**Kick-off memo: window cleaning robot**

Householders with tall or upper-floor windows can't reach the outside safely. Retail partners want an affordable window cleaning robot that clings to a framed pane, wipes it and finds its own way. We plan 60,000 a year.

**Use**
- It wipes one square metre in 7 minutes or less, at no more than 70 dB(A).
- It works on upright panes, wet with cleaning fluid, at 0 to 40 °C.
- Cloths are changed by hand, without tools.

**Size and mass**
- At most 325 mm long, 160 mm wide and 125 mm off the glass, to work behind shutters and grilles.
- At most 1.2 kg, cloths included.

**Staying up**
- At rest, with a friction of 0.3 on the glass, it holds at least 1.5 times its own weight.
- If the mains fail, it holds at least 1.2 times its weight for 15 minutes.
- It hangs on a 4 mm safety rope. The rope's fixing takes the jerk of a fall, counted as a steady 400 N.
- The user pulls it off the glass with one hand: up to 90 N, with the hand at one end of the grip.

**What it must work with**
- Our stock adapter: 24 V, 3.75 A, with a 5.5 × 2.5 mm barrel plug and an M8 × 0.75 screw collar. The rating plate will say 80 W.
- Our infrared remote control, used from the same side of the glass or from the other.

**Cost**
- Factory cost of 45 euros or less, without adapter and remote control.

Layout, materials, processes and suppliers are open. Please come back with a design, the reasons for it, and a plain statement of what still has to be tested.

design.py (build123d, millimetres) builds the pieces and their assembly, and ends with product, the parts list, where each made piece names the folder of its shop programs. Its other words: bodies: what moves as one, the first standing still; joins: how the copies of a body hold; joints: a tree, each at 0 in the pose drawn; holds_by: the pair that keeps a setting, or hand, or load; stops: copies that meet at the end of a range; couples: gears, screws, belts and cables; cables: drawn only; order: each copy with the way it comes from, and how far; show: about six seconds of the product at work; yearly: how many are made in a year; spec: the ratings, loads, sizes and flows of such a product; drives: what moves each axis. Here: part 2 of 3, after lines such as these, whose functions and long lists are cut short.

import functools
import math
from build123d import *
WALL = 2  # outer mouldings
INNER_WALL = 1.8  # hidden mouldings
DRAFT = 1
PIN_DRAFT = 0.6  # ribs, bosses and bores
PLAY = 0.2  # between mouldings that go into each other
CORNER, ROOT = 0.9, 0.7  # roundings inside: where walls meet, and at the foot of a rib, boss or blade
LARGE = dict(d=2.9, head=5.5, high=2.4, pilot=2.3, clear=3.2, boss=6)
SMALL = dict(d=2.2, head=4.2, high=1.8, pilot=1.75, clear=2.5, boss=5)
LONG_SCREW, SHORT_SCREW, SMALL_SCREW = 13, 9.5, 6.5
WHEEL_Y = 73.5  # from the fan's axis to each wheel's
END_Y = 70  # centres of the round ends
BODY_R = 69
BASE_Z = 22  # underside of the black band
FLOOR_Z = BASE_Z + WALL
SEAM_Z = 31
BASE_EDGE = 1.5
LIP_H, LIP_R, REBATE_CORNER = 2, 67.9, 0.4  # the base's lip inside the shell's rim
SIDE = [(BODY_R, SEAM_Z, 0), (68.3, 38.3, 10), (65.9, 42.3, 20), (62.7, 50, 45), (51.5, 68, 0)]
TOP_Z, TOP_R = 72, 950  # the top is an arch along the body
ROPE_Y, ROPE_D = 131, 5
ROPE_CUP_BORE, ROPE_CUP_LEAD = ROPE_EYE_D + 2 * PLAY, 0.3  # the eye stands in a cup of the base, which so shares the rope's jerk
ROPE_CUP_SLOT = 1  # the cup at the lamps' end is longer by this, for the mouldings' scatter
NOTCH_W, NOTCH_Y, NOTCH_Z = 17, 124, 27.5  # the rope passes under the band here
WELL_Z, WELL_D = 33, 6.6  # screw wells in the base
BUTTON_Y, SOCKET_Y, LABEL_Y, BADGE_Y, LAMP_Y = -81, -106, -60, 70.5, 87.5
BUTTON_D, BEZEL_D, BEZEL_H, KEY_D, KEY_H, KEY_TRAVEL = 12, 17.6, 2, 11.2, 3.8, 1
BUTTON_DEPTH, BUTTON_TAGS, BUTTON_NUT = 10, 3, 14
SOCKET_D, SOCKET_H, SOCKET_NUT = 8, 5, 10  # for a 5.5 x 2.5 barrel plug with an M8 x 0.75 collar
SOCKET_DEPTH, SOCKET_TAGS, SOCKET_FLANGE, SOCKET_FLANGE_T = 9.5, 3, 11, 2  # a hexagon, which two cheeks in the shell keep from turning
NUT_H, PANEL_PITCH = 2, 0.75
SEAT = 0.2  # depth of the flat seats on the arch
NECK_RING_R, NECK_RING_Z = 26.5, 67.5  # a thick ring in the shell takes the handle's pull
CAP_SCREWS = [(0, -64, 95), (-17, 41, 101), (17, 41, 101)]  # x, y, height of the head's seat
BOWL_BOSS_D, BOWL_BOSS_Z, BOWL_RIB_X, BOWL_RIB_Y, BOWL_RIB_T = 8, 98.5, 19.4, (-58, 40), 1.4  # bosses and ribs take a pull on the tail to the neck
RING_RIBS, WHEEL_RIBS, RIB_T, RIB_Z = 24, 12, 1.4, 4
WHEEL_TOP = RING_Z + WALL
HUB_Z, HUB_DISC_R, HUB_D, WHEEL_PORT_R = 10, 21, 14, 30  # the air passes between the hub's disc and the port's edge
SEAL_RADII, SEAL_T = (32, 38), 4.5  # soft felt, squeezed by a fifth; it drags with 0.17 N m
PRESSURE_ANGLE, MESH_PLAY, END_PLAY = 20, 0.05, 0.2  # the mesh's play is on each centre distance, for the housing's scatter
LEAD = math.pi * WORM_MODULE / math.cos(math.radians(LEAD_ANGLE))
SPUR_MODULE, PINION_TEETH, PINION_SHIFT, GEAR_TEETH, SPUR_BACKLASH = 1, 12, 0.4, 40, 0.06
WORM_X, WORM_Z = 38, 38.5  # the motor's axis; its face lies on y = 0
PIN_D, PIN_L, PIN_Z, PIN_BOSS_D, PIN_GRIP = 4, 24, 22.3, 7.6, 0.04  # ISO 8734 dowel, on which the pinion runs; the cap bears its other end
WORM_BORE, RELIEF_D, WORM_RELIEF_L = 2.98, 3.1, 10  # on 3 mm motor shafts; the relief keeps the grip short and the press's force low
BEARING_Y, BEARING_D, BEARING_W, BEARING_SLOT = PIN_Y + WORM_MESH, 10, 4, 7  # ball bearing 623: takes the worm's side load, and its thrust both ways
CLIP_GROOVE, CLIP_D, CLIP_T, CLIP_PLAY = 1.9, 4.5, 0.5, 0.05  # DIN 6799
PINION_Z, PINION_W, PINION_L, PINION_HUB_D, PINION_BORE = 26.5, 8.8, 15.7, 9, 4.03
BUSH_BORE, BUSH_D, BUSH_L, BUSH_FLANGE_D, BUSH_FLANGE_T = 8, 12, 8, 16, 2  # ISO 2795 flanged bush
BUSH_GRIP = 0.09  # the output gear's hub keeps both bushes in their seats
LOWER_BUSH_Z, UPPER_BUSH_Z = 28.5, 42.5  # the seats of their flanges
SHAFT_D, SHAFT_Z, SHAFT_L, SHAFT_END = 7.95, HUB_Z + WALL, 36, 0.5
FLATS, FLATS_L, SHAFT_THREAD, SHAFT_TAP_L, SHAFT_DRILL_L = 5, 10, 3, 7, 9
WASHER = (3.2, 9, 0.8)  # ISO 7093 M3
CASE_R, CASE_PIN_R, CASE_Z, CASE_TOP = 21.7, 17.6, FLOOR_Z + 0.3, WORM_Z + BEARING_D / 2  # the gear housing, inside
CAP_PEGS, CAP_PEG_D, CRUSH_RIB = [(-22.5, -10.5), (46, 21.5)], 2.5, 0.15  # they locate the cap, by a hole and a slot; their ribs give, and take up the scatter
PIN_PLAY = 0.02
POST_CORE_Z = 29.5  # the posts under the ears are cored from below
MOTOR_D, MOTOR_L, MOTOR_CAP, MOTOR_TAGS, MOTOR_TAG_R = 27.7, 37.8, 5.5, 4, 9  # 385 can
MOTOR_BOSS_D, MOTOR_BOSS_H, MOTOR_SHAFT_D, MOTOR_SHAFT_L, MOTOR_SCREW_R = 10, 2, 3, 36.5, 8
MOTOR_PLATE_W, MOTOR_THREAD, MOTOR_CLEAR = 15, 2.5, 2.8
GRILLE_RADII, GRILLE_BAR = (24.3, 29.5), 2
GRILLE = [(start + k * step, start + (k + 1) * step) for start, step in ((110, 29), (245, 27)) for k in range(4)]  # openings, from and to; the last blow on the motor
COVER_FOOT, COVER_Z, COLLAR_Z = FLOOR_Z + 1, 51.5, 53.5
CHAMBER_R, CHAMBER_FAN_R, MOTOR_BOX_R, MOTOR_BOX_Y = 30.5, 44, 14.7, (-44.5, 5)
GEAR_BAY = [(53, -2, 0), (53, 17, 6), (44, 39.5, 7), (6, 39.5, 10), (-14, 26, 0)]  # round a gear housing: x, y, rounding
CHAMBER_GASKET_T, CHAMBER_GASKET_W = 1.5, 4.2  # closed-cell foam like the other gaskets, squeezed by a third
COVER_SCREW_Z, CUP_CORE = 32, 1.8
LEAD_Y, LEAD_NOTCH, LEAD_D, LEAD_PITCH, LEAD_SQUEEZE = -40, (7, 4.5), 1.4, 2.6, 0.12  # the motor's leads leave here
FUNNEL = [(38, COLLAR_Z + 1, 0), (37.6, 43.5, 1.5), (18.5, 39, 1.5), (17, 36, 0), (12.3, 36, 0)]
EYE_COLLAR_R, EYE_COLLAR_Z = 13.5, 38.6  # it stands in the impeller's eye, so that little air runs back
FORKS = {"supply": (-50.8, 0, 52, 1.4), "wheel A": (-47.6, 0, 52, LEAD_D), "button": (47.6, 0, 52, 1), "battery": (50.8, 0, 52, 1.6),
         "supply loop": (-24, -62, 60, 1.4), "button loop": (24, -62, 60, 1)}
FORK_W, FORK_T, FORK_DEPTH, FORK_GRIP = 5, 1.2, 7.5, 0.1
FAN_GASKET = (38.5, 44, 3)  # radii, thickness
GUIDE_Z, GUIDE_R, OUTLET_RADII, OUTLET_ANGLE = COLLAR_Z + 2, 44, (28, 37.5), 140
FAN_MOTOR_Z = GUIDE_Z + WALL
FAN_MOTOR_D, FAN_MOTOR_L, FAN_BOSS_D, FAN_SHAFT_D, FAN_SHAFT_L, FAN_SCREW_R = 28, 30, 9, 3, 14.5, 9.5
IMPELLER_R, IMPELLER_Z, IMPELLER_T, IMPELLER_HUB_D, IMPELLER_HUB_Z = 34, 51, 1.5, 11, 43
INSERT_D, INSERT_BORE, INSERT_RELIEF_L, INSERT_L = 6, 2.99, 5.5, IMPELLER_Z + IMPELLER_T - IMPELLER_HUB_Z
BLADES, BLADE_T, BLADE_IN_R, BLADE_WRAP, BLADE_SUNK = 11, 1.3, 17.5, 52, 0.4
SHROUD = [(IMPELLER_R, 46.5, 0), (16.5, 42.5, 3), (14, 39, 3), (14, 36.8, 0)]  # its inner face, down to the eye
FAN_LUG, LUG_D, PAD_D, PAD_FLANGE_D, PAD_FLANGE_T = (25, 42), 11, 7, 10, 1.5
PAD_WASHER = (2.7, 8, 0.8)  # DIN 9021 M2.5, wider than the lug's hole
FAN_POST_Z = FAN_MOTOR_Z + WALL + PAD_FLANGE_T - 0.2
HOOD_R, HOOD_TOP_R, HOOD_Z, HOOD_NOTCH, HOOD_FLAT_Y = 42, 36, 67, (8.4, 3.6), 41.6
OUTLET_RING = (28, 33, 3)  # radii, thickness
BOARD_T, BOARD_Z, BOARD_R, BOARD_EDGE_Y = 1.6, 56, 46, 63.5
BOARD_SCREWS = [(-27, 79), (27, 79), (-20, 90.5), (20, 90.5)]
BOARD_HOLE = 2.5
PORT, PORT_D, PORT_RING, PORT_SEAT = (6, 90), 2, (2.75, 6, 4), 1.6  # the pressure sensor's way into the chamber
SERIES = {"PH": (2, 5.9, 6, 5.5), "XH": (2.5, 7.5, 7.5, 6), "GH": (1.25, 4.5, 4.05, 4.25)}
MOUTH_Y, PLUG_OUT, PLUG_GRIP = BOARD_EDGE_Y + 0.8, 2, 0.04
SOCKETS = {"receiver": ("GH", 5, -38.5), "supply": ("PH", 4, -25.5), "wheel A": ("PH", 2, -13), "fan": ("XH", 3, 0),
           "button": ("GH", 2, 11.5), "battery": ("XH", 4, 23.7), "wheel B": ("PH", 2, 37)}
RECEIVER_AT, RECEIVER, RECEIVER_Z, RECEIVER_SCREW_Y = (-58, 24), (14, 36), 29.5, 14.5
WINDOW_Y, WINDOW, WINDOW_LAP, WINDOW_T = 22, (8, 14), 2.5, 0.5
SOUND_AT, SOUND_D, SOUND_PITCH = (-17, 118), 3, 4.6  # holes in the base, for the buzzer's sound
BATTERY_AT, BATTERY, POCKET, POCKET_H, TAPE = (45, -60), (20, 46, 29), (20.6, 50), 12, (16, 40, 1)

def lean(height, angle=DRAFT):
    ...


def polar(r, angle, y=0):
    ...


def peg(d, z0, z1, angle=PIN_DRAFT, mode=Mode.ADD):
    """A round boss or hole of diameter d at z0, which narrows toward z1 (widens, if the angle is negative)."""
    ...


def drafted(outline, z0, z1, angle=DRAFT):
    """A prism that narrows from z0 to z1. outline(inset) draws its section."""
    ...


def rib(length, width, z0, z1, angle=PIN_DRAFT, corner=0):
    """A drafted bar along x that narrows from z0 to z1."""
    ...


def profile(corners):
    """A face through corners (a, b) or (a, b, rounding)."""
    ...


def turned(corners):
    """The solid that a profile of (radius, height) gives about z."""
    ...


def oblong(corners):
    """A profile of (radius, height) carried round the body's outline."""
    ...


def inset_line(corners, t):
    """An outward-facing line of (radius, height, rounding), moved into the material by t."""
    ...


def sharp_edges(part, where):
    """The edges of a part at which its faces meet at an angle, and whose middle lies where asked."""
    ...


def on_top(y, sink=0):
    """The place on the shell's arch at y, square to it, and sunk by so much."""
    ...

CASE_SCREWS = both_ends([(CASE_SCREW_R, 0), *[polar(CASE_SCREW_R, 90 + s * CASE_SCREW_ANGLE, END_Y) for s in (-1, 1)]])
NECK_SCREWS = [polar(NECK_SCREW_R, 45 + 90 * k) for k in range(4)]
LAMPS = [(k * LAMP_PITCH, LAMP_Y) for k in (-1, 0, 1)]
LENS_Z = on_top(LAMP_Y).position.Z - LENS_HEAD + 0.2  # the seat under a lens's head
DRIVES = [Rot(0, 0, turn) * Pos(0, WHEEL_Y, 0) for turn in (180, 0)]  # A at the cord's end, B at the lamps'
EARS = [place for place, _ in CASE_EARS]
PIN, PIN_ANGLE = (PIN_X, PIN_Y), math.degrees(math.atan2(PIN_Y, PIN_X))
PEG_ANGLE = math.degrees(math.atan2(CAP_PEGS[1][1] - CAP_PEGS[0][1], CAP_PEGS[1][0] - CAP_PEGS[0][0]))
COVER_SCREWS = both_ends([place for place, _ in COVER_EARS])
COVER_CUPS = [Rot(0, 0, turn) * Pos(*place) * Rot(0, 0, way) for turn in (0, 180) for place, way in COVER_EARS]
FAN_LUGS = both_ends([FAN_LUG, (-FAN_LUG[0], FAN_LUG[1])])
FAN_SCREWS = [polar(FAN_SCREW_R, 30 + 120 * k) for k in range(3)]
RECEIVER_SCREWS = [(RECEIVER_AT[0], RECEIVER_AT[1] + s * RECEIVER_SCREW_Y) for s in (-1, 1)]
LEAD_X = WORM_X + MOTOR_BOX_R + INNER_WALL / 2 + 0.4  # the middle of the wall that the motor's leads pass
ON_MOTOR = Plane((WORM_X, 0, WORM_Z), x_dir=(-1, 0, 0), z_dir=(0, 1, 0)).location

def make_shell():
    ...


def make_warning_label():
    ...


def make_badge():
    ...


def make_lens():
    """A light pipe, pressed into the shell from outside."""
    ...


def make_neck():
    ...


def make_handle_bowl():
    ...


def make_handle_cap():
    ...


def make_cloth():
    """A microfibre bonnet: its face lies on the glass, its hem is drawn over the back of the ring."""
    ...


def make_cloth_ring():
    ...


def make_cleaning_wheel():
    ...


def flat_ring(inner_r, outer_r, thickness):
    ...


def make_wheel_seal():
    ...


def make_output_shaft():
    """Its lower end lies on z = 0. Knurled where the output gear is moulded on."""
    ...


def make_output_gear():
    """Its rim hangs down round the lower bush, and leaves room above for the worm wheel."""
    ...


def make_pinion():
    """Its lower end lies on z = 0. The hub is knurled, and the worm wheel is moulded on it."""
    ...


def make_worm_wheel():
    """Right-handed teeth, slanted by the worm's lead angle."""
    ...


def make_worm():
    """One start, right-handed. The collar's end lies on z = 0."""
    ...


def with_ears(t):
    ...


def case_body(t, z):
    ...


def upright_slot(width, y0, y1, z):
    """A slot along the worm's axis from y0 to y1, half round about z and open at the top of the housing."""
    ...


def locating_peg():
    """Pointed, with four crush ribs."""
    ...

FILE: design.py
def make_gear_housing():
    half, screw_z, floor = MOTOR_PLATE_W / 2, WORM_Z + MOTOR_SCREW_R, CASE_Z + INNER_WALL
    with BuildPart() as plate:  # carries the motor
        with BuildSketch(Plane.XZ), Locations((WORM_X, 0)):
            add(profile([(0.4 - half, CASE_Z), (half - 0.4, CASE_Z), (half, CASE_TOP), (4, screw_z + 3.5, 3), (-4, screw_z + 3.5, 3), (-half, CASE_TOP)]))
        extrude(amount=-2 * WALL)
        split(bisect_by=Plane((0, WALL, screw_z), z_dir=Vector(0, -1, 0).rotate(Axis.X, PIN_DRAFT)))
    with BuildPart() as housing:
        add(case_body(INNER_WALL, CASE_Z))
        with BuildSketch(Plane.XY.offset(CASE_TOP)):
            with_ears(INNER_WALL - 0.2)
        extrude(amount=-INNER_WALL)
        add(case_body(0, floor), mode=Mode.SUBTRACT)
        add(plate.part)
        with Locations(*CAP_PEGS):
            add(locating_peg())
        peg(BUSH_FLANGE_D, floor, LOWER_BUSH_Z, DRAFT)
        peg(BUSH_FLANGE_D, CASE_Z, BASE_Z + 0.3, DRAFT)  # pilot in the base
        peg(BUSH_D - BUSH_GRIP, BASE_Z, LOWER_BUSH_Z, 0, Mode.SUBTRACT)
        peg(BUSH_D + 0.8, LOWER_BUSH_Z, LOWER_BUSH_Z - 0.5, 45, Mode.SUBTRACT)
        with Locations(PIN):
            peg(PIN_BOSS_D, floor, PINION_Z - END_PLAY, DRAFT)
            peg(PIN_BOSS_D, CASE_Z, PIN_Z - 1.2, DRAFT)  # clocks the housing in the base
            peg(PIN_D - PIN_GRIP, PIN_Z, PINION_Z, 0, Mode.SUBTRACT)
            peg(PIN_D + 0.6, PINION_Z - END_PLAY, PINION_Z - END_PLAY - 0.4, 45, Mode.SUBTRACT)
        # the bearing drops in between two lips, and the cap closes on it; the driver reaches the motor's lower screw through the slot under it
        add(upright_slot(BEARING_D + 0.02, BEARING_Y - 0.02, BEARING_Y + BEARING_W + 0.02, WORM_Z), mode=Mode.SUBTRACT)
        add(upright_slot(BEARING_SLOT, BEARING_Y - 2 * WALL, BEARING_Y + BEARING_W + 2 * WALL, WORM_Z - MOTOR_SCREW_R), mode=Mode.SUBTRACT)
        with Locations(ON_MOTOR):
            peg(MOTOR_BOSS_D + 0.1, 0, WALL + 0.5, 0, Mode.SUBTRACT)
            with GridLocations(0, 2 * MOTOR_SCREW_R, 1, 2):
                peg(MOTOR_CLEAR, 0, WALL, 0, Mode.SUBTRACT)
            with Locations((0, -MOTOR_SCREW_R)):  # the lower screw's seat
                peg(5.6, WALL, WALL + 1, 0, Mode.SUBTRACT)
    return housing.part


def make_gear_cap():
    top, pin_top = UPPER_BUSH_Z + BUSH_L - BUSH_FLANGE_T, PIN_Z + PIN_L + 0.3
    over_pinion = PINION_Z + PINION_L + END_PLAY
    with BuildPart() as cap:
        with BuildSketch(Plane.XY.offset(CASE_TOP)):
            with_ears(INNER_WALL)
            with Locations((WORM_X, WALL + PLAY - 3)):  # clears the motor's plate and its upper screw
                Rectangle(MOTOR_PLATE_W + 2 * PLAY, 6, mode=Mode.SUBTRACT)
            with Locations((WORM_X, WALL)):
                RectangleRounded(6.4, 6, 1, mode=Mode.SUBTRACT)
            with Locations(CAP_PEGS[0]):
                Circle(CAP_PEG_D / 2, mode=Mode.SUBTRACT)
            with Locations(CAP_PEGS[1]):
                SlotCenterToCenter(2 * PLAY, CAP_PEG_D, rotation=PEG_ANGLE, mode=Mode.SUBTRACT)
        extrude(amount=INNER_WALL)
        peg(BUSH_FLANGE_D, CASE_TOP, UPPER_BUSH_Z, DRAFT)
        peg(BUSH_FLANGE_D, CASE_TOP + INNER_WALL, top, DRAFT)
        peg(BUSH_D - BUSH_GRIP, UPPER_BUSH_Z, top, 0, Mode.SUBTRACT)
        peg(BUSH_D + 0.8, UPPER_BUSH_Z, UPPER_BUSH_Z + 0.5, 45, Mode.SUBTRACT)
        with Locations(PIN):
            peg(PIN_BOSS_D, CASE_TOP, over_pinion, DRAFT)
            peg(PIN_BOSS_D, CASE_TOP + INNER_WALL, pin_top + 1.2, DRAFT)
            peg(PIN_D + PIN_PLAY, over_pinion, pin_top, 0, Mode.SUBTRACT)
            peg(PIN_D + 0.8, over_pinion, over_pinion + 0.5, 45, Mode.SUBTRACT)
    return cap.part


# ---------------------------------------------------------------- base
def base_body(t=0):
    """The base as a solid, or what lies deeper than t inside it."""
    r = BODY_R - 1.1 * t
    top = SEAM_Z + (LIP_H + 1 if t else 0)
    with BuildPart() as body:
        add(oblong([(0, BASE_Z + t), (r - lean(top - BASE_Z, 1.5 - t / 3), BASE_Z + t, max(BASE_EDGE - t, 0.5)), (r, top), (0, top)]))
        with PolarLocations(0, 2), Locations((0, NOTCH_Y + NOTCH_W)):
            add(rib(NOTCH_W + 1 + 2 * t, 2 * NOTCH_W + 2 * t, BASE_Z, NOTCH_Z + t, 5, 4 + t), mode=Mode.SUBTRACT)
    return body.part


def sector(radii, start, end, bar):
    """Part of a ring between two bars."""
    ends = [[polar(r, a + s * math.degrees(math.asin(bar / 2 / r))) for a, s in ((start, 1), ((start + end) / 2, 0), (end, -1))] for r in radii]
    with BuildSketch() as face:
        with BuildLine():
            for arc in ends:
                ThreePointArc(*arc)
            for k in (0, -1):
                Line(ends[0][k], ends[1][k])
        make_face()
        fillet(face.vertices(), 1)
    return face.sketch


def make_base():
    with BuildPart() as saddle:  # under the motor's back
        with Locations((WORM_X, MOTOR_CAP + 3 - MOTOR_L)):
            add(rib(16, RIB_T, FLOOR_Z, FLOOR_Z + 4))
        with Locations(ON_MOTOR):
            peg(MOTOR_D + 0.3, 0, -MOTOR_L, 0, Mode.SUBTRACT)
    with BuildPart() as pocket:  # holds the battery against the chamber's wall
        with Locations(BATTERY_AT):
            add(rib(POCKET[0] + 3, POCKET[1] + 3, FLOOR_Z, FLOOR_Z + POCKET_H, corner=2))
            with Locations((-5, 0)):
                add(rib(POCKET[0] + 10, POCKET[1], FLOOR_Z, FLOOR_Z + POCKET_H, -PIN_DRAFT), mode=Mode.SUBTRACT)
            with Locations((-POCKET[0] / 2, 0)):
                add(rib(6, 2 * POCKET[1], FLOOR_Z, FLOOR_Z + POCKET_H, -PIN_DRAFT), mode=Mode.SUBTRACT)
    with BuildPart() as base:
        add(base_body())
        add(drafted(lambda i: SlotCenterToCenter(2 * END_Y, 2 * (LIP_R - i), rotation=90), SEAM_Z, SEAM_Z + LIP_H, 3))
        add(base_body(WALL), mode=Mode.SUBTRACT)
        cup_z = SEAM_Z + LIP_H
        for y, bore in ((-ROPE_Y, lambda i: Circle(ROPE_CUP_BORE / 2 - i)), (ROPE_Y, lambda i: SlotCenterToCenter(ROPE_CUP_SLOT, ROPE_CUP_BORE - 2 * i, rotation=90))):
            with Locations((0, y)):  # the rope's eye: a cup for the shell's
                peg(ROPE_CUP_BORE + 2 * INNER_WALL, NOTCH_Z + WALL, cup_z, DRAFT)
                add(drafted(bore, SEAM_Z, cup_z, -DRAFT), mode=Mode.SUBTRACT)
                add(drafted(bore, cup_z - ROPE_CUP_LEAD, cup_z, -45), mode=Mode.SUBTRACT)
                peg(ROPE_D, SEAM_Z, NOTCH_Z, -DRAFT, Mode.SUBTRACT)
        with Locations(*CASE_SCREWS):
            peg(WELL_D + 2 * INNER_WALL, FLOOR_Z, WELL_Z + WALL)
            peg(WELL_D, BASE_Z, WELL_Z, mode=Mode.SUBTRACT)
            peg(LARGE["clear"], WELL_Z, WELL_Z + WALL, 0, Mode.SUBTRACT)
        with Locations(*COVER_SCREWS):
            peg(LARGE["boss"], FLOOR_Z, COVER_SCREW_Z)
            peg(LARGE["pilot"] + 0.1, COVER_SCREW_Z, FLOOR_Z - 0.5, mode=Mode.SUBTRACT)
        with Locations(*DRIVES):
            peg(2 * SEAL_RADII[0] - PLAY, BASE_Z, WHEEL_TOP + 1.5, 3)  # centres the felt seal
            peg(2 * SEAL_RADII[0] - 3, BASE_Z, WHEEL_TOP + 1.5, -3, Mode.SUBTRACT)
            peg(BUSH_FLANGE_D + 0.1, BASE_Z, FLOOR_Z, 0, Mode.SUBTRACT)
            with Locations(PIN):
                peg(PIN_BOSS_D + PLAY, BASE_Z, FLOOR_Z, 0, Mode.SUBTRACT)
            add(saddle.part)
            with Locations(*EARS):
                peg(LARGE["boss"] + 0.2, FLOOR_Z, CASE_TOP - INNER_WALL)
                peg(LARGE["pilot"] + 0.1, CASE_TOP - INNER_WALL, POST_CORE_Z + WALL, mode=Mode.SUBTRACT)
                peg(LARGE["clear"], BASE_Z, POST_CORE_Z, DRAFT, Mode.SUBTRACT)
        with BuildSketch(Plane.XY.offset(BASE_Z)):  # air grilles round the shafts
            with Locations(*DRIVES):
                for start, end in GRILLE:
                    add(sector(GRILLE_RADII, start, end, GRILLE_BAR))
            with Locations((RECEIVER_AT[0], WINDOW_Y)):
                RectangleRounded(*WINDOW, 2)
            with Locations(SOUND_AT, *[Pos(SOUND_AT) * Pos(polar(SOUND_PITCH, 60 * k)) for k in range(6)]):
                Circle(SOUND_D / 2)
        extrude(amount=WALL, mode=Mode.SUBTRACT)
        with BuildSketch(Plane.XY.offset(BASE_Z)), Locations((RECEIVER_AT[0], WINDOW_Y)):
            RectangleRounded(*[side + 2 * WINDOW_LAP + 2 * PLAY for side in WINDOW], 2)
        extrude(amount=WINDOW_T, mode=Mode.SUBTRACT)
        with Locations(*RECEIVER_SCREWS):
            peg(SMALL["boss"], FLOOR_Z, RECEIVER_Z)
            peg(SMALL["pilot"] + 0.05, RECEIVER_Z, FLOOR_Z - 0.3, mode=Mode.SUBTRACT)
        add(pocket.part)
    return base.part


def make_receiver_window():
    with BuildPart() as window:
        with BuildSketch():
            RectangleRounded(*[side + 2 * WINDOW_LAP for side in WINDOW], 2)
        extrude(amount=WINDOW_T)
    return window.part


# ---------------------------------------------------------------- vacuum chamber
def motor_box(t):
    """The arch over a wheel's motor, t outside the chamber's inner face."""
    r, foot = MOTOR_BOX_R + t, COVER_FOOT - (1 if t < INNER_WALL else 0)
    spread, back, front = lean(WORM_Z - foot, 1.5), MOTOR_BOX_Y[0] - t, MOTOR_BOX_Y[1] + 0.4 * t
    with BuildPart() as box:
        with BuildSketch(Plane.XZ):
            with BuildLine():
                ThreePointArc((WORM_X - r, WORM_Z), (WORM_X, WORM_Z + r), (WORM_X + r, WORM_Z))
                Polyline((WORM_X + r, WORM_Z), (WORM_X + r + spread, foot), (WORM_X - r - spread, foot), (WORM_X - r, WORM_Z))
            make_face()
        extrude(amount=1 - back, both=True)
        with BuildSketch(Plane.YZ):  # its back slopes, and passes under the fan; its front runs out into the gear bay's top
            top = WORM_Z + r + 0.5
            add(profile([(front + 9, foot - 1), (back - 0.3, foot - 1), (back, 43.5 + 0.3 * t, 3 + t), (back + 6 + 0.75 * t, top), (front, top), (front + 9, top - 5)]))
        extrude(amount=2 * WORM_X, mode=Mode.INTERSECT)
        fillet(sharp_edges(box.part, lambda p: p.Y < back + 7 + t and p.Z > foot + 1), CORNER + t / 3)
    return box.part


def bay_outline(t):
    add(profile(inset_line([(0, GEAR_BAY[0][1], 0), *GEAR_BAY], -t)))


def gear_bay(t, top, foot):
    """The chamber round a gear housing. Its corner slopes with the shell."""
    line = inset_line(SIDE, WALL + 0.8 + INNER_WALL - t)
    with BuildPart() as bay:
        add(drafted(lambda i: bay_outline(t - i), top, foot, -DRAFT))
        fillet(bay.faces().sort_by(Axis.Z)[-1].edges(), CORNER + t)
        with Locations((0, END_Y - WHEEL_Y)):
            add(turned([(0, BASE_Z), (line[0][0], BASE_Z), *line[1:], (0, line[-1][1])]), mode=Mode.INTERSECT)
    return bay.part


def fan_well(t):
    """The funnel that the impeller runs in, and t of its wall."""
    line = inset_line(FUNNEL[::-1], -t)
    return turned([(0, line[0][1]), *line[1:], (0, line[-1][1])])


@functools.cache
def chamber(t):
    """The vacuum chamber, and t of its wall."""
    foot, top = COVER_FOOT - (1 if t < INNER_WALL else 0), COVER_Z - INNER_WALL + t
    with BuildPart() as body:
        add(drafted(lambda i: SlotCenterToCenter(2 * WHEEL_Y, 2 * (CHAMBER_R + t - i), rotation=90), top, foot, -DRAFT))
        fillet(body.faces().sort_by(Axis.Z)[-1].edges(), CORNER + t)
        r, collar = CHAMBER_FAN_R + t, COLLAR_Z - INNER_WALL + t
        add(turned([(0, foot), (r + lean(collar - foot), foot), (r, collar, CORNER + t / 3), (0, collar)]))
        for drive in DRIVES:
            with Locations(drive):
                add(gear_bay(t, top, foot))
                add(motor_box(t))
    return body.part


def cup(width, reach, top):
    """One of the cover's cups, or its hollow: round over the base's boss, and drawn out toward the wall."""
    return Pos(-reach / 2, 0) * drafted(lambda i: SlotCenterToCenter(reach, width - 2 * i), COVER_FOOT, top)


def cover_post(top):
    """A screw's boss on the inner cover, rounded at its foot."""
    r = SMALL["boss"] / 2
    root = r + lean(top - COVER_Z, PIN_DRAFT)
    rim = root + ROOT + 0.1
    return turned([(0, COVER_Z - 1), (rim, COVER_Z - 1), (rim, COVER_Z), (root, COVER_Z, ROOT), (r, top), (0, top)])


def lead_notch():
    return Pos(LEAD_X, LEAD_Y) * rib(2 * WALL, LEAD_NOTCH[0], COVER_FOOT, COVER_FOOT + LEAD_NOTCH[1], 5)


def make_inner_cover():
    with BuildPart() as room:
        add(chamber(0))
        add(fan_well(INNER_WALL), mode=Mode.SUBTRACT)
        fillet(room.faces().filter_by(Plane.XY).sort_by(Axis.Z)[-1].inner_wires()[0].edges(), CORNER)
        with Locations(*BOARD_SCREWS):
            peg(SMALL["boss"] - 0.6, COVER_Z, BOARD_Z - SMALL_SCREW - 0.3, DRAFT, Mode.SUBTRACT)
    with BuildPart() as ramp:  # from the fan's collar down to the cover's top
        peg(2 * (CHAMBER_FAN_R + 0.2), COLLAR_Z, COVER_Z - 0.5, -60)
        Box(2 * (CHAMBER_R - 1.5), 2 * WHEEL_Y, 2 * TOP_Z, mode=Mode.INTERSECT)
    with BuildPart() as cover:
        add(chamber(INNER_WALL))
        add(ramp.part)
        with Locations(*COVER_CUPS):
            add(cup(LARGE["boss"] + 3.6, 6, COVER_SCREW_Z + INNER_WALL))
        for places, top in ((FAN_LUGS, FAN_POST_Z), (BOARD_SCREWS, BOARD_Z)):
            with Locations(*places):
                add(cover_post(top))
        with Locations(PORT):
            peg(2 * PORT_RING[1] + 1, COVER_Z, COVER_Z + PORT_SEAT, 30)
        for x, y, top, d in FORKS.values():
            with Locations((x, y)):
                add(rib(FORK_W, FORK_T, top, COVER_Z - 1 if top > COVER_Z + FORK_DEPTH else COVER_FOOT, -PIN_DRAFT))
        for x, y, top, d in FORKS.values():
            with Locations((x, y)):
                add(rib(d - FORK_GRIP, 3 * FORK_T, top - FORK_DEPTH, top, -0.5), mode=Mode.SUBTRACT)
                add(rib(d, 3 * FORK_T, top - 0.6, top, -25), mode=Mode.SUBTRACT)
        add(room.part, mode=Mode.SUBTRACT)
        add(fan_well(0), mode=Mode.SUBTRACT)
        eye_r, eye_z, _ = FUNNEL[-1]
        peg(2 * EYE_COLLAR_R, eye_z, EYE_COLLAR_Z, DRAFT)
        peg(2 * eye_r, eye_z, EYE_COLLAR_Z, DRAFT, Mode.SUBTRACT)
        peg(2 * eye_r, eye_z, eye_z - WALL, -20, Mode.SUBTRACT)
        with Locations(*COVER_CUPS):
            add(cup(LARGE["boss"] + 0.45, CUP_CORE, COVER_SCREW_Z), mode=Mode.SUBTRACT)
            peg(LARGE["clear"], COVER_SCREW_Z, COVER_SCREW_Z + INNER_WALL, 0, Mode.SUBTRACT)
        with Locations(*FAN_LUGS):
            peg(SMALL["pilot"] + 0.05, FAN_POST_Z, FAN_POST_Z - SMALL_SCREW - 0.5, mode=Mode.SUBTRACT)
        with Locations(*BOARD_SCREWS):
            peg(SMALL["pilot"] + 0.05, BOARD_Z, BOARD_Z + BOARD_T - SMALL_SCREW - 0.7, mode=Mode.SUBTRACT)
        with Locations(PORT):
            peg(PORT_D, COVER_Z - INNER_WALL, COVER_Z + PORT_SEAT, 0, Mode.SUBTRACT)
        with Locations(*DRIVES):
            add(lead_notch(), mode=Mode.SUBTRACT)
    return cover.part


def make_chamber_gasket():
    """Follows the foot of the inner cover's wall."""
    middle = INNER_WALL / 2 + 0.4
    with BuildPart() as gasket:
        for t, mode in ((middle + CHAMBER_GASKET_W / 2, Mode.ADD), (middle - CHAMBER_GASKET_W / 2, Mode.SUBTRACT)):
            with BuildSketch() as outline:
                SlotCenterToCenter(2 * WHEEL_Y, 2 * (CHAMBER_R + t), rotation=90)
                Circle(CHAMBER_FAN_R + t)
                with Locations(*DRIVES):
                    bay_outline(t)
                    side, back = GEAR_BAY[0][0] + t, MOTOR_BOX_Y[0] - t
                    add(profile([(0, 0), (0, back), (side, back, 1 + t / 2), (side, 0)]))
            extrude(amount=CHAMBER_GASKET_T, mode=mode)
    return gasket.part


def lead_seal(notch, count):
    """Plugs a notch round so many leads. Its flange is outside, on z = 0."""
    width, high = (side / (1 - LEAD_SQUEEZE) for side in notch)
    with BuildPart() as seal:
        for grow, amount in ((0, INNER_WALL + 0.4), (1, -1.2)):
            with BuildSketch():
                top = width / 2 + grow - lean(high, 5)
                add(profile([(-width / 2 - grow, 0), (width / 2 + grow, 0), (top, high + grow), (-top, high + grow)]))
                with Locations((0, high / 2)), GridLocations(LEAD_PITCH, 0, count, 1):
                    Circle(LEAD_D * (1 - LEAD_SQUEEZE) / 2, mode=Mode.SUBTRACT)
            extrude(amount=amount)
    return seal.part


def make_lead_seal():
    """In the chamber's wall, behind a wheel's motor."""
    return lead_seal(LEAD_NOTCH, 2)


def make_fan_lead_seal():
    """In the fan cover: it keeps the damp exhaust off the main board."""
    return lead_seal(HOOD_NOTCH, 3)


# ---------------------------------------------------------------- fan
def blade(thickness):
    """One backward-curved blade, thinning toward the shroud."""
    spine = [polar(BLADE_IN_R, 0), polar((BLADE_IN_R + IMPELLER_R) / 2 - 1, 0.55 * BLADE_WRAP), polar(IMPELLER_R - 1.6, BLADE_WRAP)]
    return drafted(lambda i: SlotArc(Edge.make_three_point_arc(*spine), thickness - 2 * i), IMPELLER_Z, SHROUD[1][1] - 1, 0.7)


def under_shroud(t):
    """All that lies more than t under the shroud's cone."""
    (r0, z0, _), (r1, z1, _) = SHROUD[:2]
    return turned([(0, 30), (2 * r0 - r1, 30), (2 * r0 - r1, 2 * z0 - z1 - t), (0, z1 - t - r1 * (z0 - z1) / (r0 - r1))])


def make_impeller():
    with BuildPart() as impeller:
        with PolarLocations(0, BLADES):
            add(blade(BLADE_T))
        add(under_shroud(BLADE_SUNK), mode=Mode.SUBTRACT)
        peg(2 * IMPELLER_R, IMPELLER_Z, IMPELLER_Z + IMPELLER_T, 0)
        r = IMPELLER_HUB_D / 2
        add(turned([(0, IMPELLER_HUB_Z), (r - 0.2, IMPELLER_HUB_Z, 0.8), (r, IMPELLER_Z, 0), (0, IMPELLER_Z)]))
        fillet([edge for root in impeller.faces().filter_by(Plane.XY).group_by(Axis.Z)[-2][0].inner_wires() for edge in root.edges()], ROOT)
        peg(INSERT_D, IMPELLER_HUB_Z, IMPELLER_HUB_Z + INSERT_L, 0, Mode.SUBTRACT)
    return impeller.part


def make_impeller_hub():
    """A knurled brass insert that takes the press fit. Its lower end lies on z = 0."""
    with BuildPart() as hub:
        add(flat_ring(INSERT_BORE / 2, INSERT_D / 2, INSERT_L))
        peg(RELIEF_D, INSERT_L, INSERT_L - INSERT_RELIEF_L, 0, Mode.SUBTRACT)
        chamfer(hub.edges().filter_by(GeomType.CIRCLE).group_by(Axis.Z)[-1].sort_by(SortBy.RADIUS)[0], 0.3)
    return hub.part


def make_impeller_shroud():
    """The blades' edges lie in its grooves, and are welded there by ultrasound."""
    with BuildPart() as grooves:
        with PolarLocations(0, BLADES):
            add(blade(BLADE_T + 0.1))
        add(under_shroud(BLADE_SUNK), mode=Mode.SUBTRACT)
    outside = inset_line(SHROUD, IMPELLER_T)
    with BuildPart() as shroud:
        add(turned([*SHROUD, *outside[:0:-1], (IMPELLER_R, SHROUD[0][1] - IMPELLER_T)]))
        add(grooves.part, mode=Mode.SUBTRACT)
    return shroud.part


def with_lugs():
    Circle(GUIDE_R)
    for x, y in FAN_LUGS:
        with PolarLocations(math.hypot(x, y) - 4, 1, math.degrees(math.atan2(y, x))):
            SlotCenterToCenter(8, LUG_D)
    with Locations(*FAN_LUGS):
        Circle(PAD_D / 2, mode=Mode.SUBTRACT)


def make_air_guide():
    """Carries the fan's motor over the impeller, and lets the air up through two wide outlets."""
    with BuildPart() as guide:
        peg(2 * (HOOD_R - WALL) - 0.8, FAN_MOTOR_Z, FAN_MOTOR_Z + 1.5, 3)  # spigot for the fan cover
        peg(2 * (HOOD_R - WALL) - 3.4, FAN_MOTOR_Z, FAN_MOTOR_Z + 1.5, -3, Mode.SUBTRACT)
        with Locations((0, HOOD_R, FAN_MOTOR_Z)):
            Box(HOOD_NOTCH[0] + 2, 10, 5, mode=Mode.SUBTRACT)
        with BuildSketch(Plane.XY.offset(GUIDE_Z)):
            with_lugs()
            for middle in (0, 180):
                add(sector(OUTLET_RADII, middle - OUTLET_ANGLE / 2, middle + OUTLET_ANGLE / 2, 0), mode=Mode.SUBTRACT)
            Circle(FAN_BOSS_D / 2 + 0.05, mode=Mode.SUBTRACT)
            with Locations(*FAN_SCREWS):
                Circle(MOTOR_CLEAR / 2, mode=Mode.SUBTRACT)
        extrude(amount=WALL)
        for angle in (76, 104, 256, 284):  # ribs along the two bridges
            with PolarLocations((FAN_MOTOR_D / 2 + 1 + HOOD_TOP_R) / 2, 1, angle):
                add(rib(HOOD_TOP_R - FAN_MOTOR_D / 2 - 1, RIB_T, FAN_MOTOR_Z, FAN_MOTOR_Z + 4))
    return guide.part


def hood_body(t):
    line = inset_line([(HOOD_R + 0.1, FAN_MOTOR_Z, 0), (HOOD_R, FAN_MOTOR_Z + 4, 3), (HOOD_TOP_R, HOOD_Z, 3), (0, HOOD_Z, 0)], t)
    return turned([(0, FAN_MOTOR_Z - t), (line[0][0], FAN_MOTOR_Z - t), *line[1:]])


def hood_notch():
    """For the motor's leads."""
    return Pos(0, HOOD_R) * rib(HOOD_NOTCH[0], 8, FAN_MOTOR_Z, FAN_MOTOR_Z + HOOD_NOTCH[1], 5)


def make_fan_cover():
    with BuildPart() as cover:
        with BuildSketch(Plane.XY.offset(FAN_MOTOR_Z)):
            with_lugs()
        extrude(amount=WALL)
        add(hood_body(0))
        add(hood_body(WALL), mode=Mode.SUBTRACT)
        peg(2 * OUTLET_RING[0] - 1, HOOD_Z - WALL, HOOD_Z, 0, Mode.SUBTRACT)
        add(hood_notch(), mode=Mode.SUBTRACT)
        with Locations((0, HOOD_FLAT_Y + WALL)):  # a flat for their seal's flange
            add(rib(HOOD_NOTCH[0] + 2 * WALL, 2 * WALL, FAN_MOTOR_Z, HOOD_Z, -PIN_DRAFT), mode=Mode.SUBTRACT)
    return cover.part


def make_damping_pad():
    """A top hat that lines a lug, so that the fan touches nothing hard. The flange's underside lies on z = 0."""
    bore = SMALL["boss"] / 2
    with BuildPart() as pad:
        add(turned([(bore, -2 * WALL), (PAD_D / 2 - 0.3, -2 * WALL), (PAD_D / 2, 0.5 - 2 * WALL), (PAD_D / 2, 0), (PAD_FLANGE_D / 2, 0), (PAD_FLANGE_D / 2, PAD_FLANGE_T, 0.5), (bore, PAD_FLANGE_T)]))
    return pad.part


def make_fan_gasket():
    return flat_ring(*FAN_GASKET)


def make_outlet_ring():
    return flat_ring(*OUTLET_RING)


def make_port_ring():
    return flat_ring(*PORT_RING)

# ---------------------------------------------------------------- boards
def make_main_board():
    with BuildPart() as board:
        with BuildSketch() as outline:
            with Locations((0, END_Y)):
                Circle(BOARD_R)
            with Locations((0, BOARD_EDGE_Y - BOARD_R)):
                Rectangle(3 * BOARD_R, 2 * BOARD_R, mode=Mode.SUBTRACT)
            with Locations(*BOARD_SCREWS):
                Circle(BOARD_HOLE / 2, mode=Mode.SUBTRACT)
        extrude(amount=BOARD_T)
    return board.part


def make_receiver_board():
    """It hangs parts down over the window in the base."""
    with BuildPart() as board:
        with BuildSketch():
            Rectangle(*RECEIVER)
            with GridLocations(0, 2 * RECEIVER_SCREW_Y, 1, 2):
                Circle(BOARD_HOLE / 2, mode=Mode.SUBTRACT)
        extrude(amount=BOARD_T)
    return board.part


def make_battery_tape():
    with BuildPart() as tape:
        with BuildSketch():
            RectangleRounded(*TAPE[:2], 1)
        extrude(amount=TAPE[2])
    return tape.part


# ---------------------------------------------------------------- bought parts
def pan_screw(d, length, head, high, point):
    """A cross-recessed pan head screw; point is the length of its tip."""
    tip = d / 10 if point > 1 else d / 2 - point
    with BuildPart() as screw:
        add(turned([(0, -length), (tip, -length), (d / 2, point - length), (d / 2, 0), (head / 2, 0), (head / 2, high, 0.5 * high), (0, high)]))
        for turn in (0, 90):
            with BuildSketch(Plane.XZ.rotated((0, 0, turn))):
                add(profile([(-0.28 * head, high + 0.1), (-0.08 * head, 0.3 * high), (0.08 * head, 0.3 * high), (0.28 * head, high + 0.1)]))
            extrude(amount=0.07 * head, both=True, mode=Mode.SUBTRACT)
    return screw.part


def tapping_screw(size, length):
    return pan_screw(size["d"], length, size["head"], size["high"], 0.8 * size["d"])


def panel_nut(d, flats):
    with BuildPart() as nut:
        with BuildSketch():
            RegularPolygon(flats / 2, 6, major_radius=False)
        extrude(amount=NUT_H)
        add(turned([(d / 2, 0), (flats / 2, 0), (flats / 2 + 1.6, NUT_H / 2), (flats / 2, NUT_H), (d / 2, NUT_H)]), mode=Mode.INTERSECT)
    return nut.part


def make_bush():
    bore, r, end = BUSH_BORE / 2, BUSH_D / 2, BUSH_FLANGE_T - BUSH_L
    return turned([(bore + 0.3, end), (r - 0.3, end), (r, end + 0.3), (r, 0), (BUSH_FLANGE_D / 2, 0), (BUSH_FLANGE_D / 2, BUSH_FLANGE_T),
                   (bore + 0.3, BUSH_FLANGE_T), (bore, BUSH_FLANGE_T - 0.3), (bore, end + 0.3)])


def make_wheel_motor():
    """Its face lies on z = 0, the can toward -z."""
    r, back = MOTOR_D / 2, -MOTOR_L
    with BuildPart() as motor:
        add(turned([(0, back - 2.5), (MOTOR_BOSS_D / 2, back - 2.5), (MOTOR_BOSS_D / 2, back), (r - 0.5, back, 0.8), (r - 0.5, back + MOTOR_CAP), (r, back + MOTOR_CAP),
                    (r, 0, 0.9), (MOTOR_BOSS_D / 2, 0), (MOTOR_BOSS_D / 2, MOTOR_BOSS_H), (0, MOTOR_BOSS_H)]))
        peg(MOTOR_SHAFT_D + 0.04, MOTOR_BOSS_H, back - 2.5, 0, Mode.SUBTRACT)
        with Locations((0, 0, back - MOTOR_TAGS / 2)), GridLocations(2 * MOTOR_TAG_R, 0, 2, 1):
            Box(0.4, 2.8, MOTOR_TAGS)
        with GridLocations(0, 2 * MOTOR_SCREW_R, 1, 2):
            peg(MOTOR_THREAD, 0, -5, 0, Mode.SUBTRACT)
    return motor.part


def motor_shaft(d, inside, outside):
    """Its back end is bare: an anvil there takes the press's force past the bearings."""
    with BuildPart() as shaft:
        peg(d, -inside, outside, 0)
        chamfer(shaft.edges().group_by(Axis.Z)[-1], 0.3)
    return shaft.part


def make_wheel_motor_shaft():
    """Grooved for the clip behind the bearing."""
    groove = BEARING_Y + BEARING_W + CLIP_PLAY
    with BuildPart() as shaft:
        add(motor_shaft(MOTOR_SHAFT_D, MOTOR_L + 2.5, MOTOR_SHAFT_L))
        with Locations((0, 0, groove)):
            add(flat_ring(CLIP_GROOVE / 2, MOTOR_SHAFT_D, CLIP_T + CLIP_PLAY), mode=Mode.SUBTRACT)
    return shaft.part


def make_clip():
    """Open toward -y."""
    with BuildPart() as clip:
        add(flat_ring(CLIP_GROOVE / 2, CLIP_D / 2, CLIP_T))
        with BuildSketch():
            add(profile([(0, 0), (0.41 * CLIP_GROOVE, 0), (0.41 * CLIP_GROOVE, -CLIP_GROOVE / 2), (CLIP_GROOVE * 0.6, -CLIP_D / 2), (0, -CLIP_D / 2)]))
            mirror(about=Plane.YZ)
        extrude(amount=CLIP_T, mode=Mode.SUBTRACT)
    return clip.part


def make_bearing_outer_ring():
    with BuildPart() as ring:
        add(flat_ring(2.9, BEARING_D / 2, BEARING_W))
        chamfer(ring.edges().filter_by(GeomType.CIRCLE).sort_by(SortBy.RADIUS)[-2:], 0.3)
    return ring.part


def make_pinion_pin():
    with BuildPart() as pin:
        peg(PIN_D, 0, PIN_L, 0)
        chamfer(pin.edges().filter_by(GeomType.CIRCLE), 0.4)
    return pin.part


def make_fan_motor():
    """Its face lies on z = 0, the case toward -z. Two ball bearings inside."""
    r = FAN_MOTOR_D / 2
    with BuildPart() as motor:
        add(turned([(0, -FAN_MOTOR_L), (r, -FAN_MOTOR_L, 1.5), (r, 0, 0.5), (FAN_BOSS_D / 2, 0), (FAN_BOSS_D / 2, WALL), (0, WALL)]))
        peg(FAN_SHAFT_D + 0.04, WALL, -FAN_MOTOR_L, 0, Mode.SUBTRACT)
        with Locations(*FAN_SCREWS):
            peg(MOTOR_THREAD, 0, -5, 0, Mode.SUBTRACT)
        with Locations((0, 0, -FAN_MOTOR_L)), PolarLocations(FAN_SCREW_R, 6):  # cooling holes
            peg(4, 0, 2, 0, Mode.SUBTRACT)
    return motor.part


def make_button_body():
    """The bezel's underside lies on z = 0."""
    r, key = BUTTON_D / 2, KEY_D / 2 + 0.1
    with BuildPart() as body:
        add(turned([(0, -BUTTON_DEPTH), (r, -BUTTON_DEPTH), (r, 0), (BEZEL_D / 2, 0), (BEZEL_D / 2, 0.8), (key + 0.9, BEZEL_H), (key, BEZEL_H), (key, 0.1),
                    (3.05, 0.1), (3.05, -6), (0, -6)]))
        with Locations((0, 0, -BUTTON_DEPTH - BUTTON_TAGS / 2)), GridLocations(0, 5, 1, 2):
            Box(2, 0.4, BUTTON_TAGS)
    return body.part


def make_button_key():
    foot = 0.1 + KEY_TRAVEL
    return turned([(0, -4.5), (3, -4.5), (3, foot), (KEY_D / 2, foot), (KEY_D / 2, KEY_H - 0.7, 1), (KEY_D / 3, KEY_H, 4), (0, KEY_H)])


def make_power_socket():
    """z = 0 is the panel's outside; the flange bears on its inside."""
    r = SOCKET_D / 2
    with BuildPart() as socket:
        add(turned([(0, -SOCKET_DEPTH), (r, -SOCKET_DEPTH), (r, SOCKET_H - 0.4), (r - 0.4, SOCKET_H), (2.9, SOCKET_H), (2.9, -4.5), (1.2, -4.5),
                    (1.2, SOCKET_H - 1, 0.9), (0, SOCKET_H - 1)]))
        with BuildSketch(Plane.XY.offset(-WALL)):
            RegularPolygon(SOCKET_FLANGE / 2, 6, major_radius=False, rotation=30)
            Circle(r, mode=Mode.SUBTRACT)
        extrude(amount=-SOCKET_FLANGE_T)
        with Locations((0, 0, -SOCKET_DEPTH - SOCKET_TAGS / 2)), GridLocations(0, 5, 1, 2):
            Box(2, 0.4, SOCKET_TAGS)
    return socket.part


def make_battery():
    with BuildPart() as pack:
        Box(*BATTERY, align=(Align.CENTER, Align.CENTER, Align.MIN))
        fillet(pack.edges(), 2.5)
    return pack.part


def plug_body(series, ways, under=0):
    """A plug as it sits in its socket, whose mouth lies on y = 0 and looks toward -y. A rib on top keys it."""
    pitch, ends, depth, high = SERIES[series]
    width, length = pitch * (ways - 1) + ends - 2 - under, depth - 1 + PLUG_OUT
    with BuildPart() as plug:
        with Locations((0, length / 2 - PLUG_OUT, high / 2)):
            Box(width, length, high - 1.4)
            with Locations((0, 0, high / 2 - 0.7)):
                Box(1.2, length, 0.6)
        with Locations((0, -PLUG_OUT + 0.5, high / 2)):
            Box(width + 1.4, 1, high - 1.4)
    return plug.part


def socket_body(series, ways):
    pitch, ends, depth, high = SERIES[series]
    with BuildPart() as socket:
        Box(pitch * (ways - 1) + ends, depth, high, align=(Align.CENTER, Align.MIN, Align.MIN))
        add(plug_body(series, ways, PLUG_GRIP), mode=Mode.SUBTRACT)
    return socket.part


# ---------------------------------------------------------------- places
DOWN = Rot(180, 0, 0)
BUTTON, SOCKET = on_top(BUTTON_Y, SEAT), on_top(SOCKET_Y, SEAT)
ON_BEARING = ON_MOTOR * Pos(0, 0, BEARING_Y)
ON_WORM = ON_BEARING * DOWN
ON_FAN_MOTOR = Pos(0, 0, FAN_MOTOR_Z) * Rot(0, 180, 0)
BOARD_TOP = BOARD_Z + BOARD_T


def on_board(name):
    return Pos(SOCKETS[name][2], MOUTH_Y, BOARD_TOP)


if __name__ == "__main__":
    housing, gear_cap, bush, shaft, gear = make_gear_housing(), make_gear_cap(), make_bush(), make_output_shaft(), make_output_gear()
    pin, pinion, worm_wheel, worm = make_pinion_pin(), make_pinion(), make_worm_wheel(), make_worm()
    motor, spindle, clip = make_wheel_motor(), make_wheel_motor_shaft(), make_clip()
    outer_ring, inner_ring = make_bearing_outer_ring(), flat_ring(MOTOR_SHAFT_D / 2, 2.6, BEARING_W)
    wheel, ring, cloth, seal, motor_lead_seal = make_cleaning_wheel(), make_cloth_ring(), make_cloth(), make_wheel_seal(), make_lead_seal()
    pad, lens, pad_washer = make_damping_pad(), make_lens(), flat_ring(PAD_WASHER[0] / 2, PAD_WASHER[1] / 2, PAD_WASHER[2])
    wheel_washer, wheel_screw = flat_ring(WASHER[0] / 2, WASHER[1] / 2, WASHER[2]), pan_screw(SHAFT_THREAD, 8, 5.6, 2.4, 0.36)
    motor_screw = pan_screw(MOTOR_THREAD, 5, 5, 2.1, 0.3)
    long_screw, short_screw, small_screw = tapping_screw(LARGE, LONG_SCREW), tapping_screw(LARGE, SHORT_SCREW), tapping_screw(SMALL, SMALL_SCREW)
    motor_socket, motor_plug = socket_body("PH", 2), plug_body("PH", 2)
    assembly = Compound(children=[
        Location() * make_base(),  # Base-1
        Location() * make_shell(),  # Shell-1
        Location() * make_neck(),  # Neck-1
        Location() * make_handle_bowl(),  # Handle bowl-1
        Location() * make_handle_cap(),  # Handle cap-1
        on_top(LABEL_Y, SEAT) * make_warning_label(),  # Warning label-1
        on_top(BADGE_Y, SEAT) * make_badge(),  # Badge-1
        Pos(*LAMPS[0], LENS_Z) * lens,  # Blue lens-1
        Pos(*LAMPS[1], LENS_Z) * lens,  # Red lens-1
        Pos(*LAMPS[2], LENS_Z) * lens,  # Yellow lens-1
        BUTTON * make_button_body(),  # Button bezel-1
        BUTTON * make_button_key(),  # Button key-1
        BUTTON * Pos(0, 0, -WALL - NUT_H) * panel_nut(BUTTON_D, BUTTON_NUT),  # Button nut-1
        SOCKET * make_power_socket(),  # Power socket-1
        SOCKET * panel_nut(SOCKET_D, SOCKET_NUT),  # Socket nut-1
        *[drive * housing for drive in DRIVES],  # Gear housing
        *[drive * gear_cap for drive in DRIVES],  # Gear cap
        *[drive * place * bush for drive in DRIVES for place in (Pos(0, 0, LOWER_BUSH_Z), Pos(0, 0, UPPER_BUSH_Z) * DOWN)],  # Bush
        *[drive * ON_MOTOR * motor for drive in DRIVES],  # Wheel motor
        *[drive * ON_MOTOR * spindle for drive in DRIVES],  # Wheel motor shaft
        *[drive * ON_WORM * worm for drive in DRIVES],  # Worm
        *[drive * ON_BEARING * outer_ring for drive in DRIVES],  # Bearing outer ring
        *[drive * ON_BEARING * inner_ring for drive in DRIVES],  # Bearing inner ring
        *[drive * ON_BEARING * Pos(0, 0, BEARING_W + CLIP_PLAY) * clip for drive in DRIVES],  # Worm clip
        *[drive * Pos(*PIN, PIN_Z) * pin for drive in DRIVES],  # Pinion pin
        *[drive * Pos(*PIN, WORM_Z) * worm_wheel for drive in DRIVES],  # Worm wheel
        *[drive * Pos(*PIN, PINION_Z) * Rot(0, 0, PIN_ANGLE + 180 / PINION_TEETH) * pinion for drive in DRIVES],  # Pinion
        *[drive * Rot(0, 0, PIN_ANGLE) * gear for drive in DRIVES],  # Output gear
        *[drive * Pos(0, 0, SHAFT_Z) * shaft for drive in DRIVES],  # Output shaft
        *[drive * wheel for drive in DRIVES],  # Cleaning wheel
        *[drive * ring for drive in DRIVES],  # Cloth ring
        *[drive * cloth for drive in DRIVES],  # Cloth
        *[drive * Pos(0, 0, BASE_Z - SEAL_T) * seal for drive in DRIVES],  # Wheel seal
        *[drive * Pos(0, 0, HUB_Z - WASHER[2]) * wheel_washer for drive in DRIVES],  # Wheel washer
        *[drive * Pos(0, 0, HUB_Z - WASHER[2]) * DOWN * wheel_screw for drive in DRIVES],  # Wheel screw
        Pos(0, 0, FLOOR_Z) * make_chamber_gasket(),  # Chamber gasket-1
        *[drive * Pos(LEAD_X + INNER_WALL / 2, LEAD_Y, COVER_FOOT) * Rot(0, 0, -90) * Rot(90, 0, 0) * motor_lead_seal for drive in DRIVES],  # Lead seal
        Location() * make_inner_cover(),  # Inner cover-1
        Pos(0, 0, COLLAR_Z) * make_fan_gasket(),  # Fan gasket-1
        Location() * make_air_guide(),  # Air guide-1
        ON_FAN_MOTOR * make_fan_motor(),  # Fan motor-1
        ON_FAN_MOTOR * motor_shaft(FAN_SHAFT_D, FAN_MOTOR_L, FAN_SHAFT_L),  # Fan motor shaft-1
        Location() * make_impeller(),  # Impeller-1
        Pos(0, 0, IMPELLER_HUB_Z) * make_impeller_hub(),  # Impeller hub-1
        Location() * make_impeller_shroud(),  # Impeller shroud-1
        Pos(0, HOOD_FLAT_Y, FAN_MOTOR_Z) * Rot(90, 0, 0) * make_fan_lead_seal(),  # Fan lead seal-1
        Location() * make_fan_cover(),  # Fan cover-1
        *[Pos(x, y, FAN_MOTOR_Z + WALL) * pad for x, y in FAN_LUGS],  # Damping pad
        *[Pos(x, y, FAN_POST_Z) * pad_washer for x, y in FAN_LUGS],  # Pad washer
        Pos(0, 0, HOOD_Z) * make_outlet_ring(),  # Outlet ring-1
        Pos(*PORT, COVER_Z + PORT_SEAT) * make_port_ring(),  # Port ring-1
        Pos(0, 0, BOARD_Z) * make_main_board(),  # Main board-1
        on_board("supply") * socket_body("PH", 4),  # Supply header-1
        on_board("supply") * plug_body("PH", 4),  # Supply plug-1
        on_board("battery") * socket_body("XH", 4),  # Battery header-1
        on_board("battery") * plug_body("XH", 4),  # Battery plug-1
        on_board("fan") * socket_body("XH", 3),  # Fan header-1
        on_board("fan") * plug_body("XH", 3),  # Fan plug-1
        *[on_board(name) * motor_socket for name in ("wheel A", "wheel B")],  # Motor header
        *[on_board(name) * motor_plug for name in ("wheel A", "wheel B")],  # Motor plug
        on_board("button") * socket_body("GH", 2),  # Button header-1
        on_board("button") * plug_body("GH", 2),  # Button plug-1
        on_board("receiver") * socket_body("GH", 5),  # Receiver header-1
        on_board("receiver") * plug_body("GH", 5),  # Receiver plug-1
        Pos(*RECEIVER_AT, RECEIVER_Z + BOARD_T) * Rot(0, 180, 0) * make_receiver_board(),  # Receiver board-1
        Pos(RECEIVER_AT[0], WINDOW_Y, BASE_Z) * make_receiver_window(),  # Receiver window-1
        Pos(*BATTERY_AT, FLOOR_Z) * make_battery_tape(),  # Battery tape-1
        Pos(*BATTERY_AT, FLOOR_Z + TAPE[2]) * make_battery(),  # Battery-1
        *[drive * ON_MOTOR * Pos(0, s * MOTOR_SCREW_R, WALL) * motor_screw for drive in DRIVES for s in (-1, 1)],  # Motor screw
        *[ON_FAN_MOTOR * Pos(x, y, WALL) * motor_screw for x, y in FAN_SCREWS],  # Motor screw
        *[drive * Pos(x, y, CASE_TOP + INNER_WALL) * long_screw for drive in DRIVES for x, y in EARS],  # Long screw
        *[Pos(x, y, WELL_Z) * DOWN * long_screw for x, y in CASE_SCREWS],  # Long screw
        *[Pos(x, y, NECK_RING_Z) * DOWN * long_screw for x, y in NECK_SCREWS],  # Long screw
        *[Pos(x, y, BOWL_BOSS_Z) * long_screw for x, y in NECK_SCREWS],  # Long screw
        *[Pos(x, y, COVER_SCREW_Z + INNER_WALL) * short_screw for x, y in COVER_SCREWS],  # Short screw
        *[Pos(x, y, FAN_POST_Z + PAD_WASHER[2]) * small_screw for x, y in FAN_LUGS],  # Small screw
        *[Pos(x, y, BOARD_TOP) * small_screw for x, y in BOARD_SCREWS],  # Small screw
        *[Pos(x, y, RECEIVER_Z + BOARD_T) * small_screw for x, y in RECEIVER_SCREWS],  # Small screw
        *[Pos(x, y, z) * DOWN * small_screw for x, y, z in CAP_SCREWS],  # Small screw
    ])


# ---------------------------------------------------------------- product
X, Y, Z, MINUS_X, MINUS_Y, MINUS_Z = (1, 0, 0), (0, 1, 0), (0, 0, 1), (-1, 0, 0), (0, -1, 0), (0, 0, -1)


def spot(place, *point):
    return tuple((place * Pos(*point)).position)


def way(place, *direction):
    return tuple(Vector(spot(place, *direction)) - place.position)


def copies(name, first, last):
    return [f"{name}-{k}" for k in range(first, last + 1)]


def put(names, side=Z, travel=40):
    return {"put": [names] if isinstance(names, str) else names, "from": side, "travel": travel}


def made(folder, material, finish):
    return {"folder": folder, "material": material, "finish": finish}


def bought(name, material, finish, grams, *threads):
    return {"bought": name, "material": material, "finish": finish, "grams": grams, **({"threads": list(threads)} if threads else {})}


def thread(male, d, pitch, z0, z1, x=0, y=0):
    return {"male": male, "d": d, "pitch": pitch, "from": [x, y, z0], "to": [x, y, z1]}


def wire(d, colour, route):
    return {"d": d, "finish": colour + " plastic", "through": [["chassis", list(at), list(heading)] for at, heading in route]}


def side_by_side(route, shift):
    """A route of (place, heading, across), moved across by shift."""
    return [(tuple(Vector(at) + Vector(across).normalized() * shift), heading) for at, heading, across in route]


def into_plug(name):
    series, _, x = SOCKETS[name]
    return (x, MOUTH_Y - PLUG_OUT, BOARD_TOP + SERIES[series][3] / 2), Y, X


def in_fork(name, across=Z):
    x, y, top, _ = FORKS[name]
    return (x, y, top - FORK_DEPTH / 2), Y, across


def motor_leads(drive, route):
    """From the two tags, out through the seal, and on along the route."""
    tag_y, z = 1 - MOTOR_L - MOTOR_TAGS, COVER_FOOT + LEAD_NOTCH[1] / (1 - LEAD_SQUEEZE) / 2
    found = []
    for s, colour in ((1, "red"), (-1, "black")):
        y = LEAD_Y + s * LEAD_PITCH / 2
        inside = [((WORM_X + s * (MOTOR_TAG_R - 0.9), tag_y, WORM_Z - 1), MINUS_Z), *([((WORM_X + 1, y, z), X)] if s < 0 else []), ((LEAD_X - 1.5, y, z), X), ((LEAD_X + 2.2, y, z), X)]
        found.append(wire(LEAD_D, colour, [(spot(drive, *at), way(drive, *heading)) for at, heading in inside] + side_by_side(route, s * 0.9)))
    return found


def fan_lead(k, colour):
    """From the motor, through the seal, and with slack for the soft mount into the plug."""
    x, z = k * LEAD_PITCH, FAN_MOTOR_Z + HOOD_NOTCH[1] / (1 - LEAD_SQUEEZE) / 2
    return wire(LEAD_D, colour, [((x, FAN_MOTOR_D / 2 - 0.3, z), Y), ((x, 27, z + 2.5), Y), ((x, HOOD_R - 3, z), Y), ((x, GUIDE_R + 1.5, z), Y), ((x, 54, z + 3.5), Y),
                                 *side_by_side([into_plug("fan")], x)])


WHEEL_MOTOR = "brushed DC motor 385, 24 V 24 W, 10500 rpm, stall 0.085 N m at 4.1 A, with flux ring, 3 x 36.5 grooved shaft"
FAN_MOTOR = "brushless inrunner motor 28 x 30, 1400 rpm/V, 24 V 50 W, sensorless, two ball bearings"
PUSH_BUTTON = "panel push button 12 mm, momentary, yellow dome, short body, 1 A"
PLUGS = [("Supply", 1), ("Battery", 1), ("Fan", 1), ("Motor", 1), ("Motor", 2), ("Button", 1), ("Receiver", 1)]
LENSES = ["Blue lens-1", "Red lens-1", "Yellow lens-1"]


def turning_with_wheel(k):
    return [f"{name}-{k}" for name in ("Cleaning wheel", "Cloth ring", "Cloth", "Output shaft", "Output gear", "Wheel washer", "Wheel screw")]


def drive_steps(k):
    """The worm is screwed into mesh as the motor goes home, and its shaft enters the bearing."""
    drive = DRIVES[k - 1]
    ahead, behind = way(drive, *Y), way(drive, *MINUS_Y)
    return [
        {"group": f"motor {k}", "steps": [{"put": [f"Wheel motor-{k}", f"Wheel motor shaft-{k}"]}, put(f"Worm-{k}", ahead, 30)]},
        # both wheels are moulded on
        {"group": f"gear {k}", "steps": [{"put": [f"Output shaft-{k}"]}, put(f"Output gear-{k}", Z, 20)]},
        {"group": f"idler {k}", "steps": [{"put": [f"Pinion-{k}"]}, put(f"Worm wheel-{k}", Z, 10)]},
        {"group": f"cap {k}", "steps": [{"put": [f"Gear cap-{k}"]}, put(f"Bush-{2 * k}", MINUS_Z, 10)]},
        {"group": f"drive {k}", "steps": [
            {"put": [f"Gear housing-{k}"]}, put(f"Bush-{2 * k - 1}", Z, 30), put(f"Pinion pin-{k}", Z, 30), put([f"Bearing outer ring-{k}", f"Bearing inner ring-{k}"], Z, 15),
            put(f"@gear {k}", Z, 40), put(f"@idler {k}", Z, 25), {**put(f"@motor {k}", behind, 40), "lead": LEAD, "at": spot(drive * ON_MOTOR, 0, 0, 0)},
            put(f"Worm clip-{k}", Z, 10), put(copies("Motor screw", 2 * k - 1, 2 * k), ahead, 45)]},
        put(f"@drive {k}"), put(f"@cap {k}", Z, 20), put(copies("Long screw", 3 * k - 2, 3 * k), Z, 20),
    ]


def pad_steps(k):
    return [put(f"Cleaning wheel-{k}", MINUS_Z, 20), put(f"Wheel washer-{k}", MINUS_Z, 15), put(f"Wheel screw-{k}", MINUS_Z, 20),
            {"group": f"pad {k}", "steps": [{"put": [f"Cloth ring-{k}"]}, put(f"Cloth-{k}", MINUS_Z, 20)]}, put(f"@pad {k}", MINUS_Z, 20)]


product = {
    "name": "Twin-pad window cleaning robot",
    "yearly": 60000,
    "pieces": {
        "Base": made("base", "PC-ABS", "#262626 plastic"),
        "Shell": made("shell", "ABS", "white plastic"),
        "Neck": made("neck", "ABS", "#222222 plastic"),
        "Handle bowl": made("handle_bowl", "ABS", "#222222 plastic"),
        "Handle cap": made("handle_cap", "ABS", "#222222 plastic"),
        "Warning label": made("warning_label", "PET", "black plastic"),
        "Badge": made("badge", "PET", "black plastic"),
        "Blue lens": made("lens", "PC", "#6f9be0 plastic"),
        "Red lens": made("lens", "PC", "#f08070 plastic"),
        "Yellow lens": made("lens", "PC", "#f5e050 plastic"),
        "Gear housing": made("gear_housing", "PA6-GF30", "#55585c plastic"),
        "Gear cap": made("gear_cap", "PA6-GF30", "#55585c plastic"),
        "Worm": made("worm", "brass C360", "brass"),
        "Worm wheel": made("worm_wheel", "acetal (POM)", "#f0ede0 plastic"),
        "Pinion": made("pinion", "brass C360", "brass"),
        "Output gear": made("output_gear", "acetal (POM)", "#f0ede0 plastic"),
        "Output shaft": {**made("output_shaft", "stainless steel 303", "stainless steel"), "threads": [thread(False, SHAFT_THREAD, 0.5, 0, SHAFT_TAP_L)]},
        "Cleaning wheel": made("cleaning_wheel", "ABS", "black plastic"),
        "Cloth ring": made("cloth_ring", "ABS", "black plastic"),
        "Cloth": made("cloth", "fabric", "white fabric"),  # sewn 3% under size with an elastic hem, and drawn as it sits
        "Wheel seal": made("wheel_seal", "felt", "dark grey felt"),
        "Chamber gasket": made("chamber_gasket", "foam", "dark grey foam"),
        "Lead seal": made("lead_seal", "silicone", "grey rubber"),
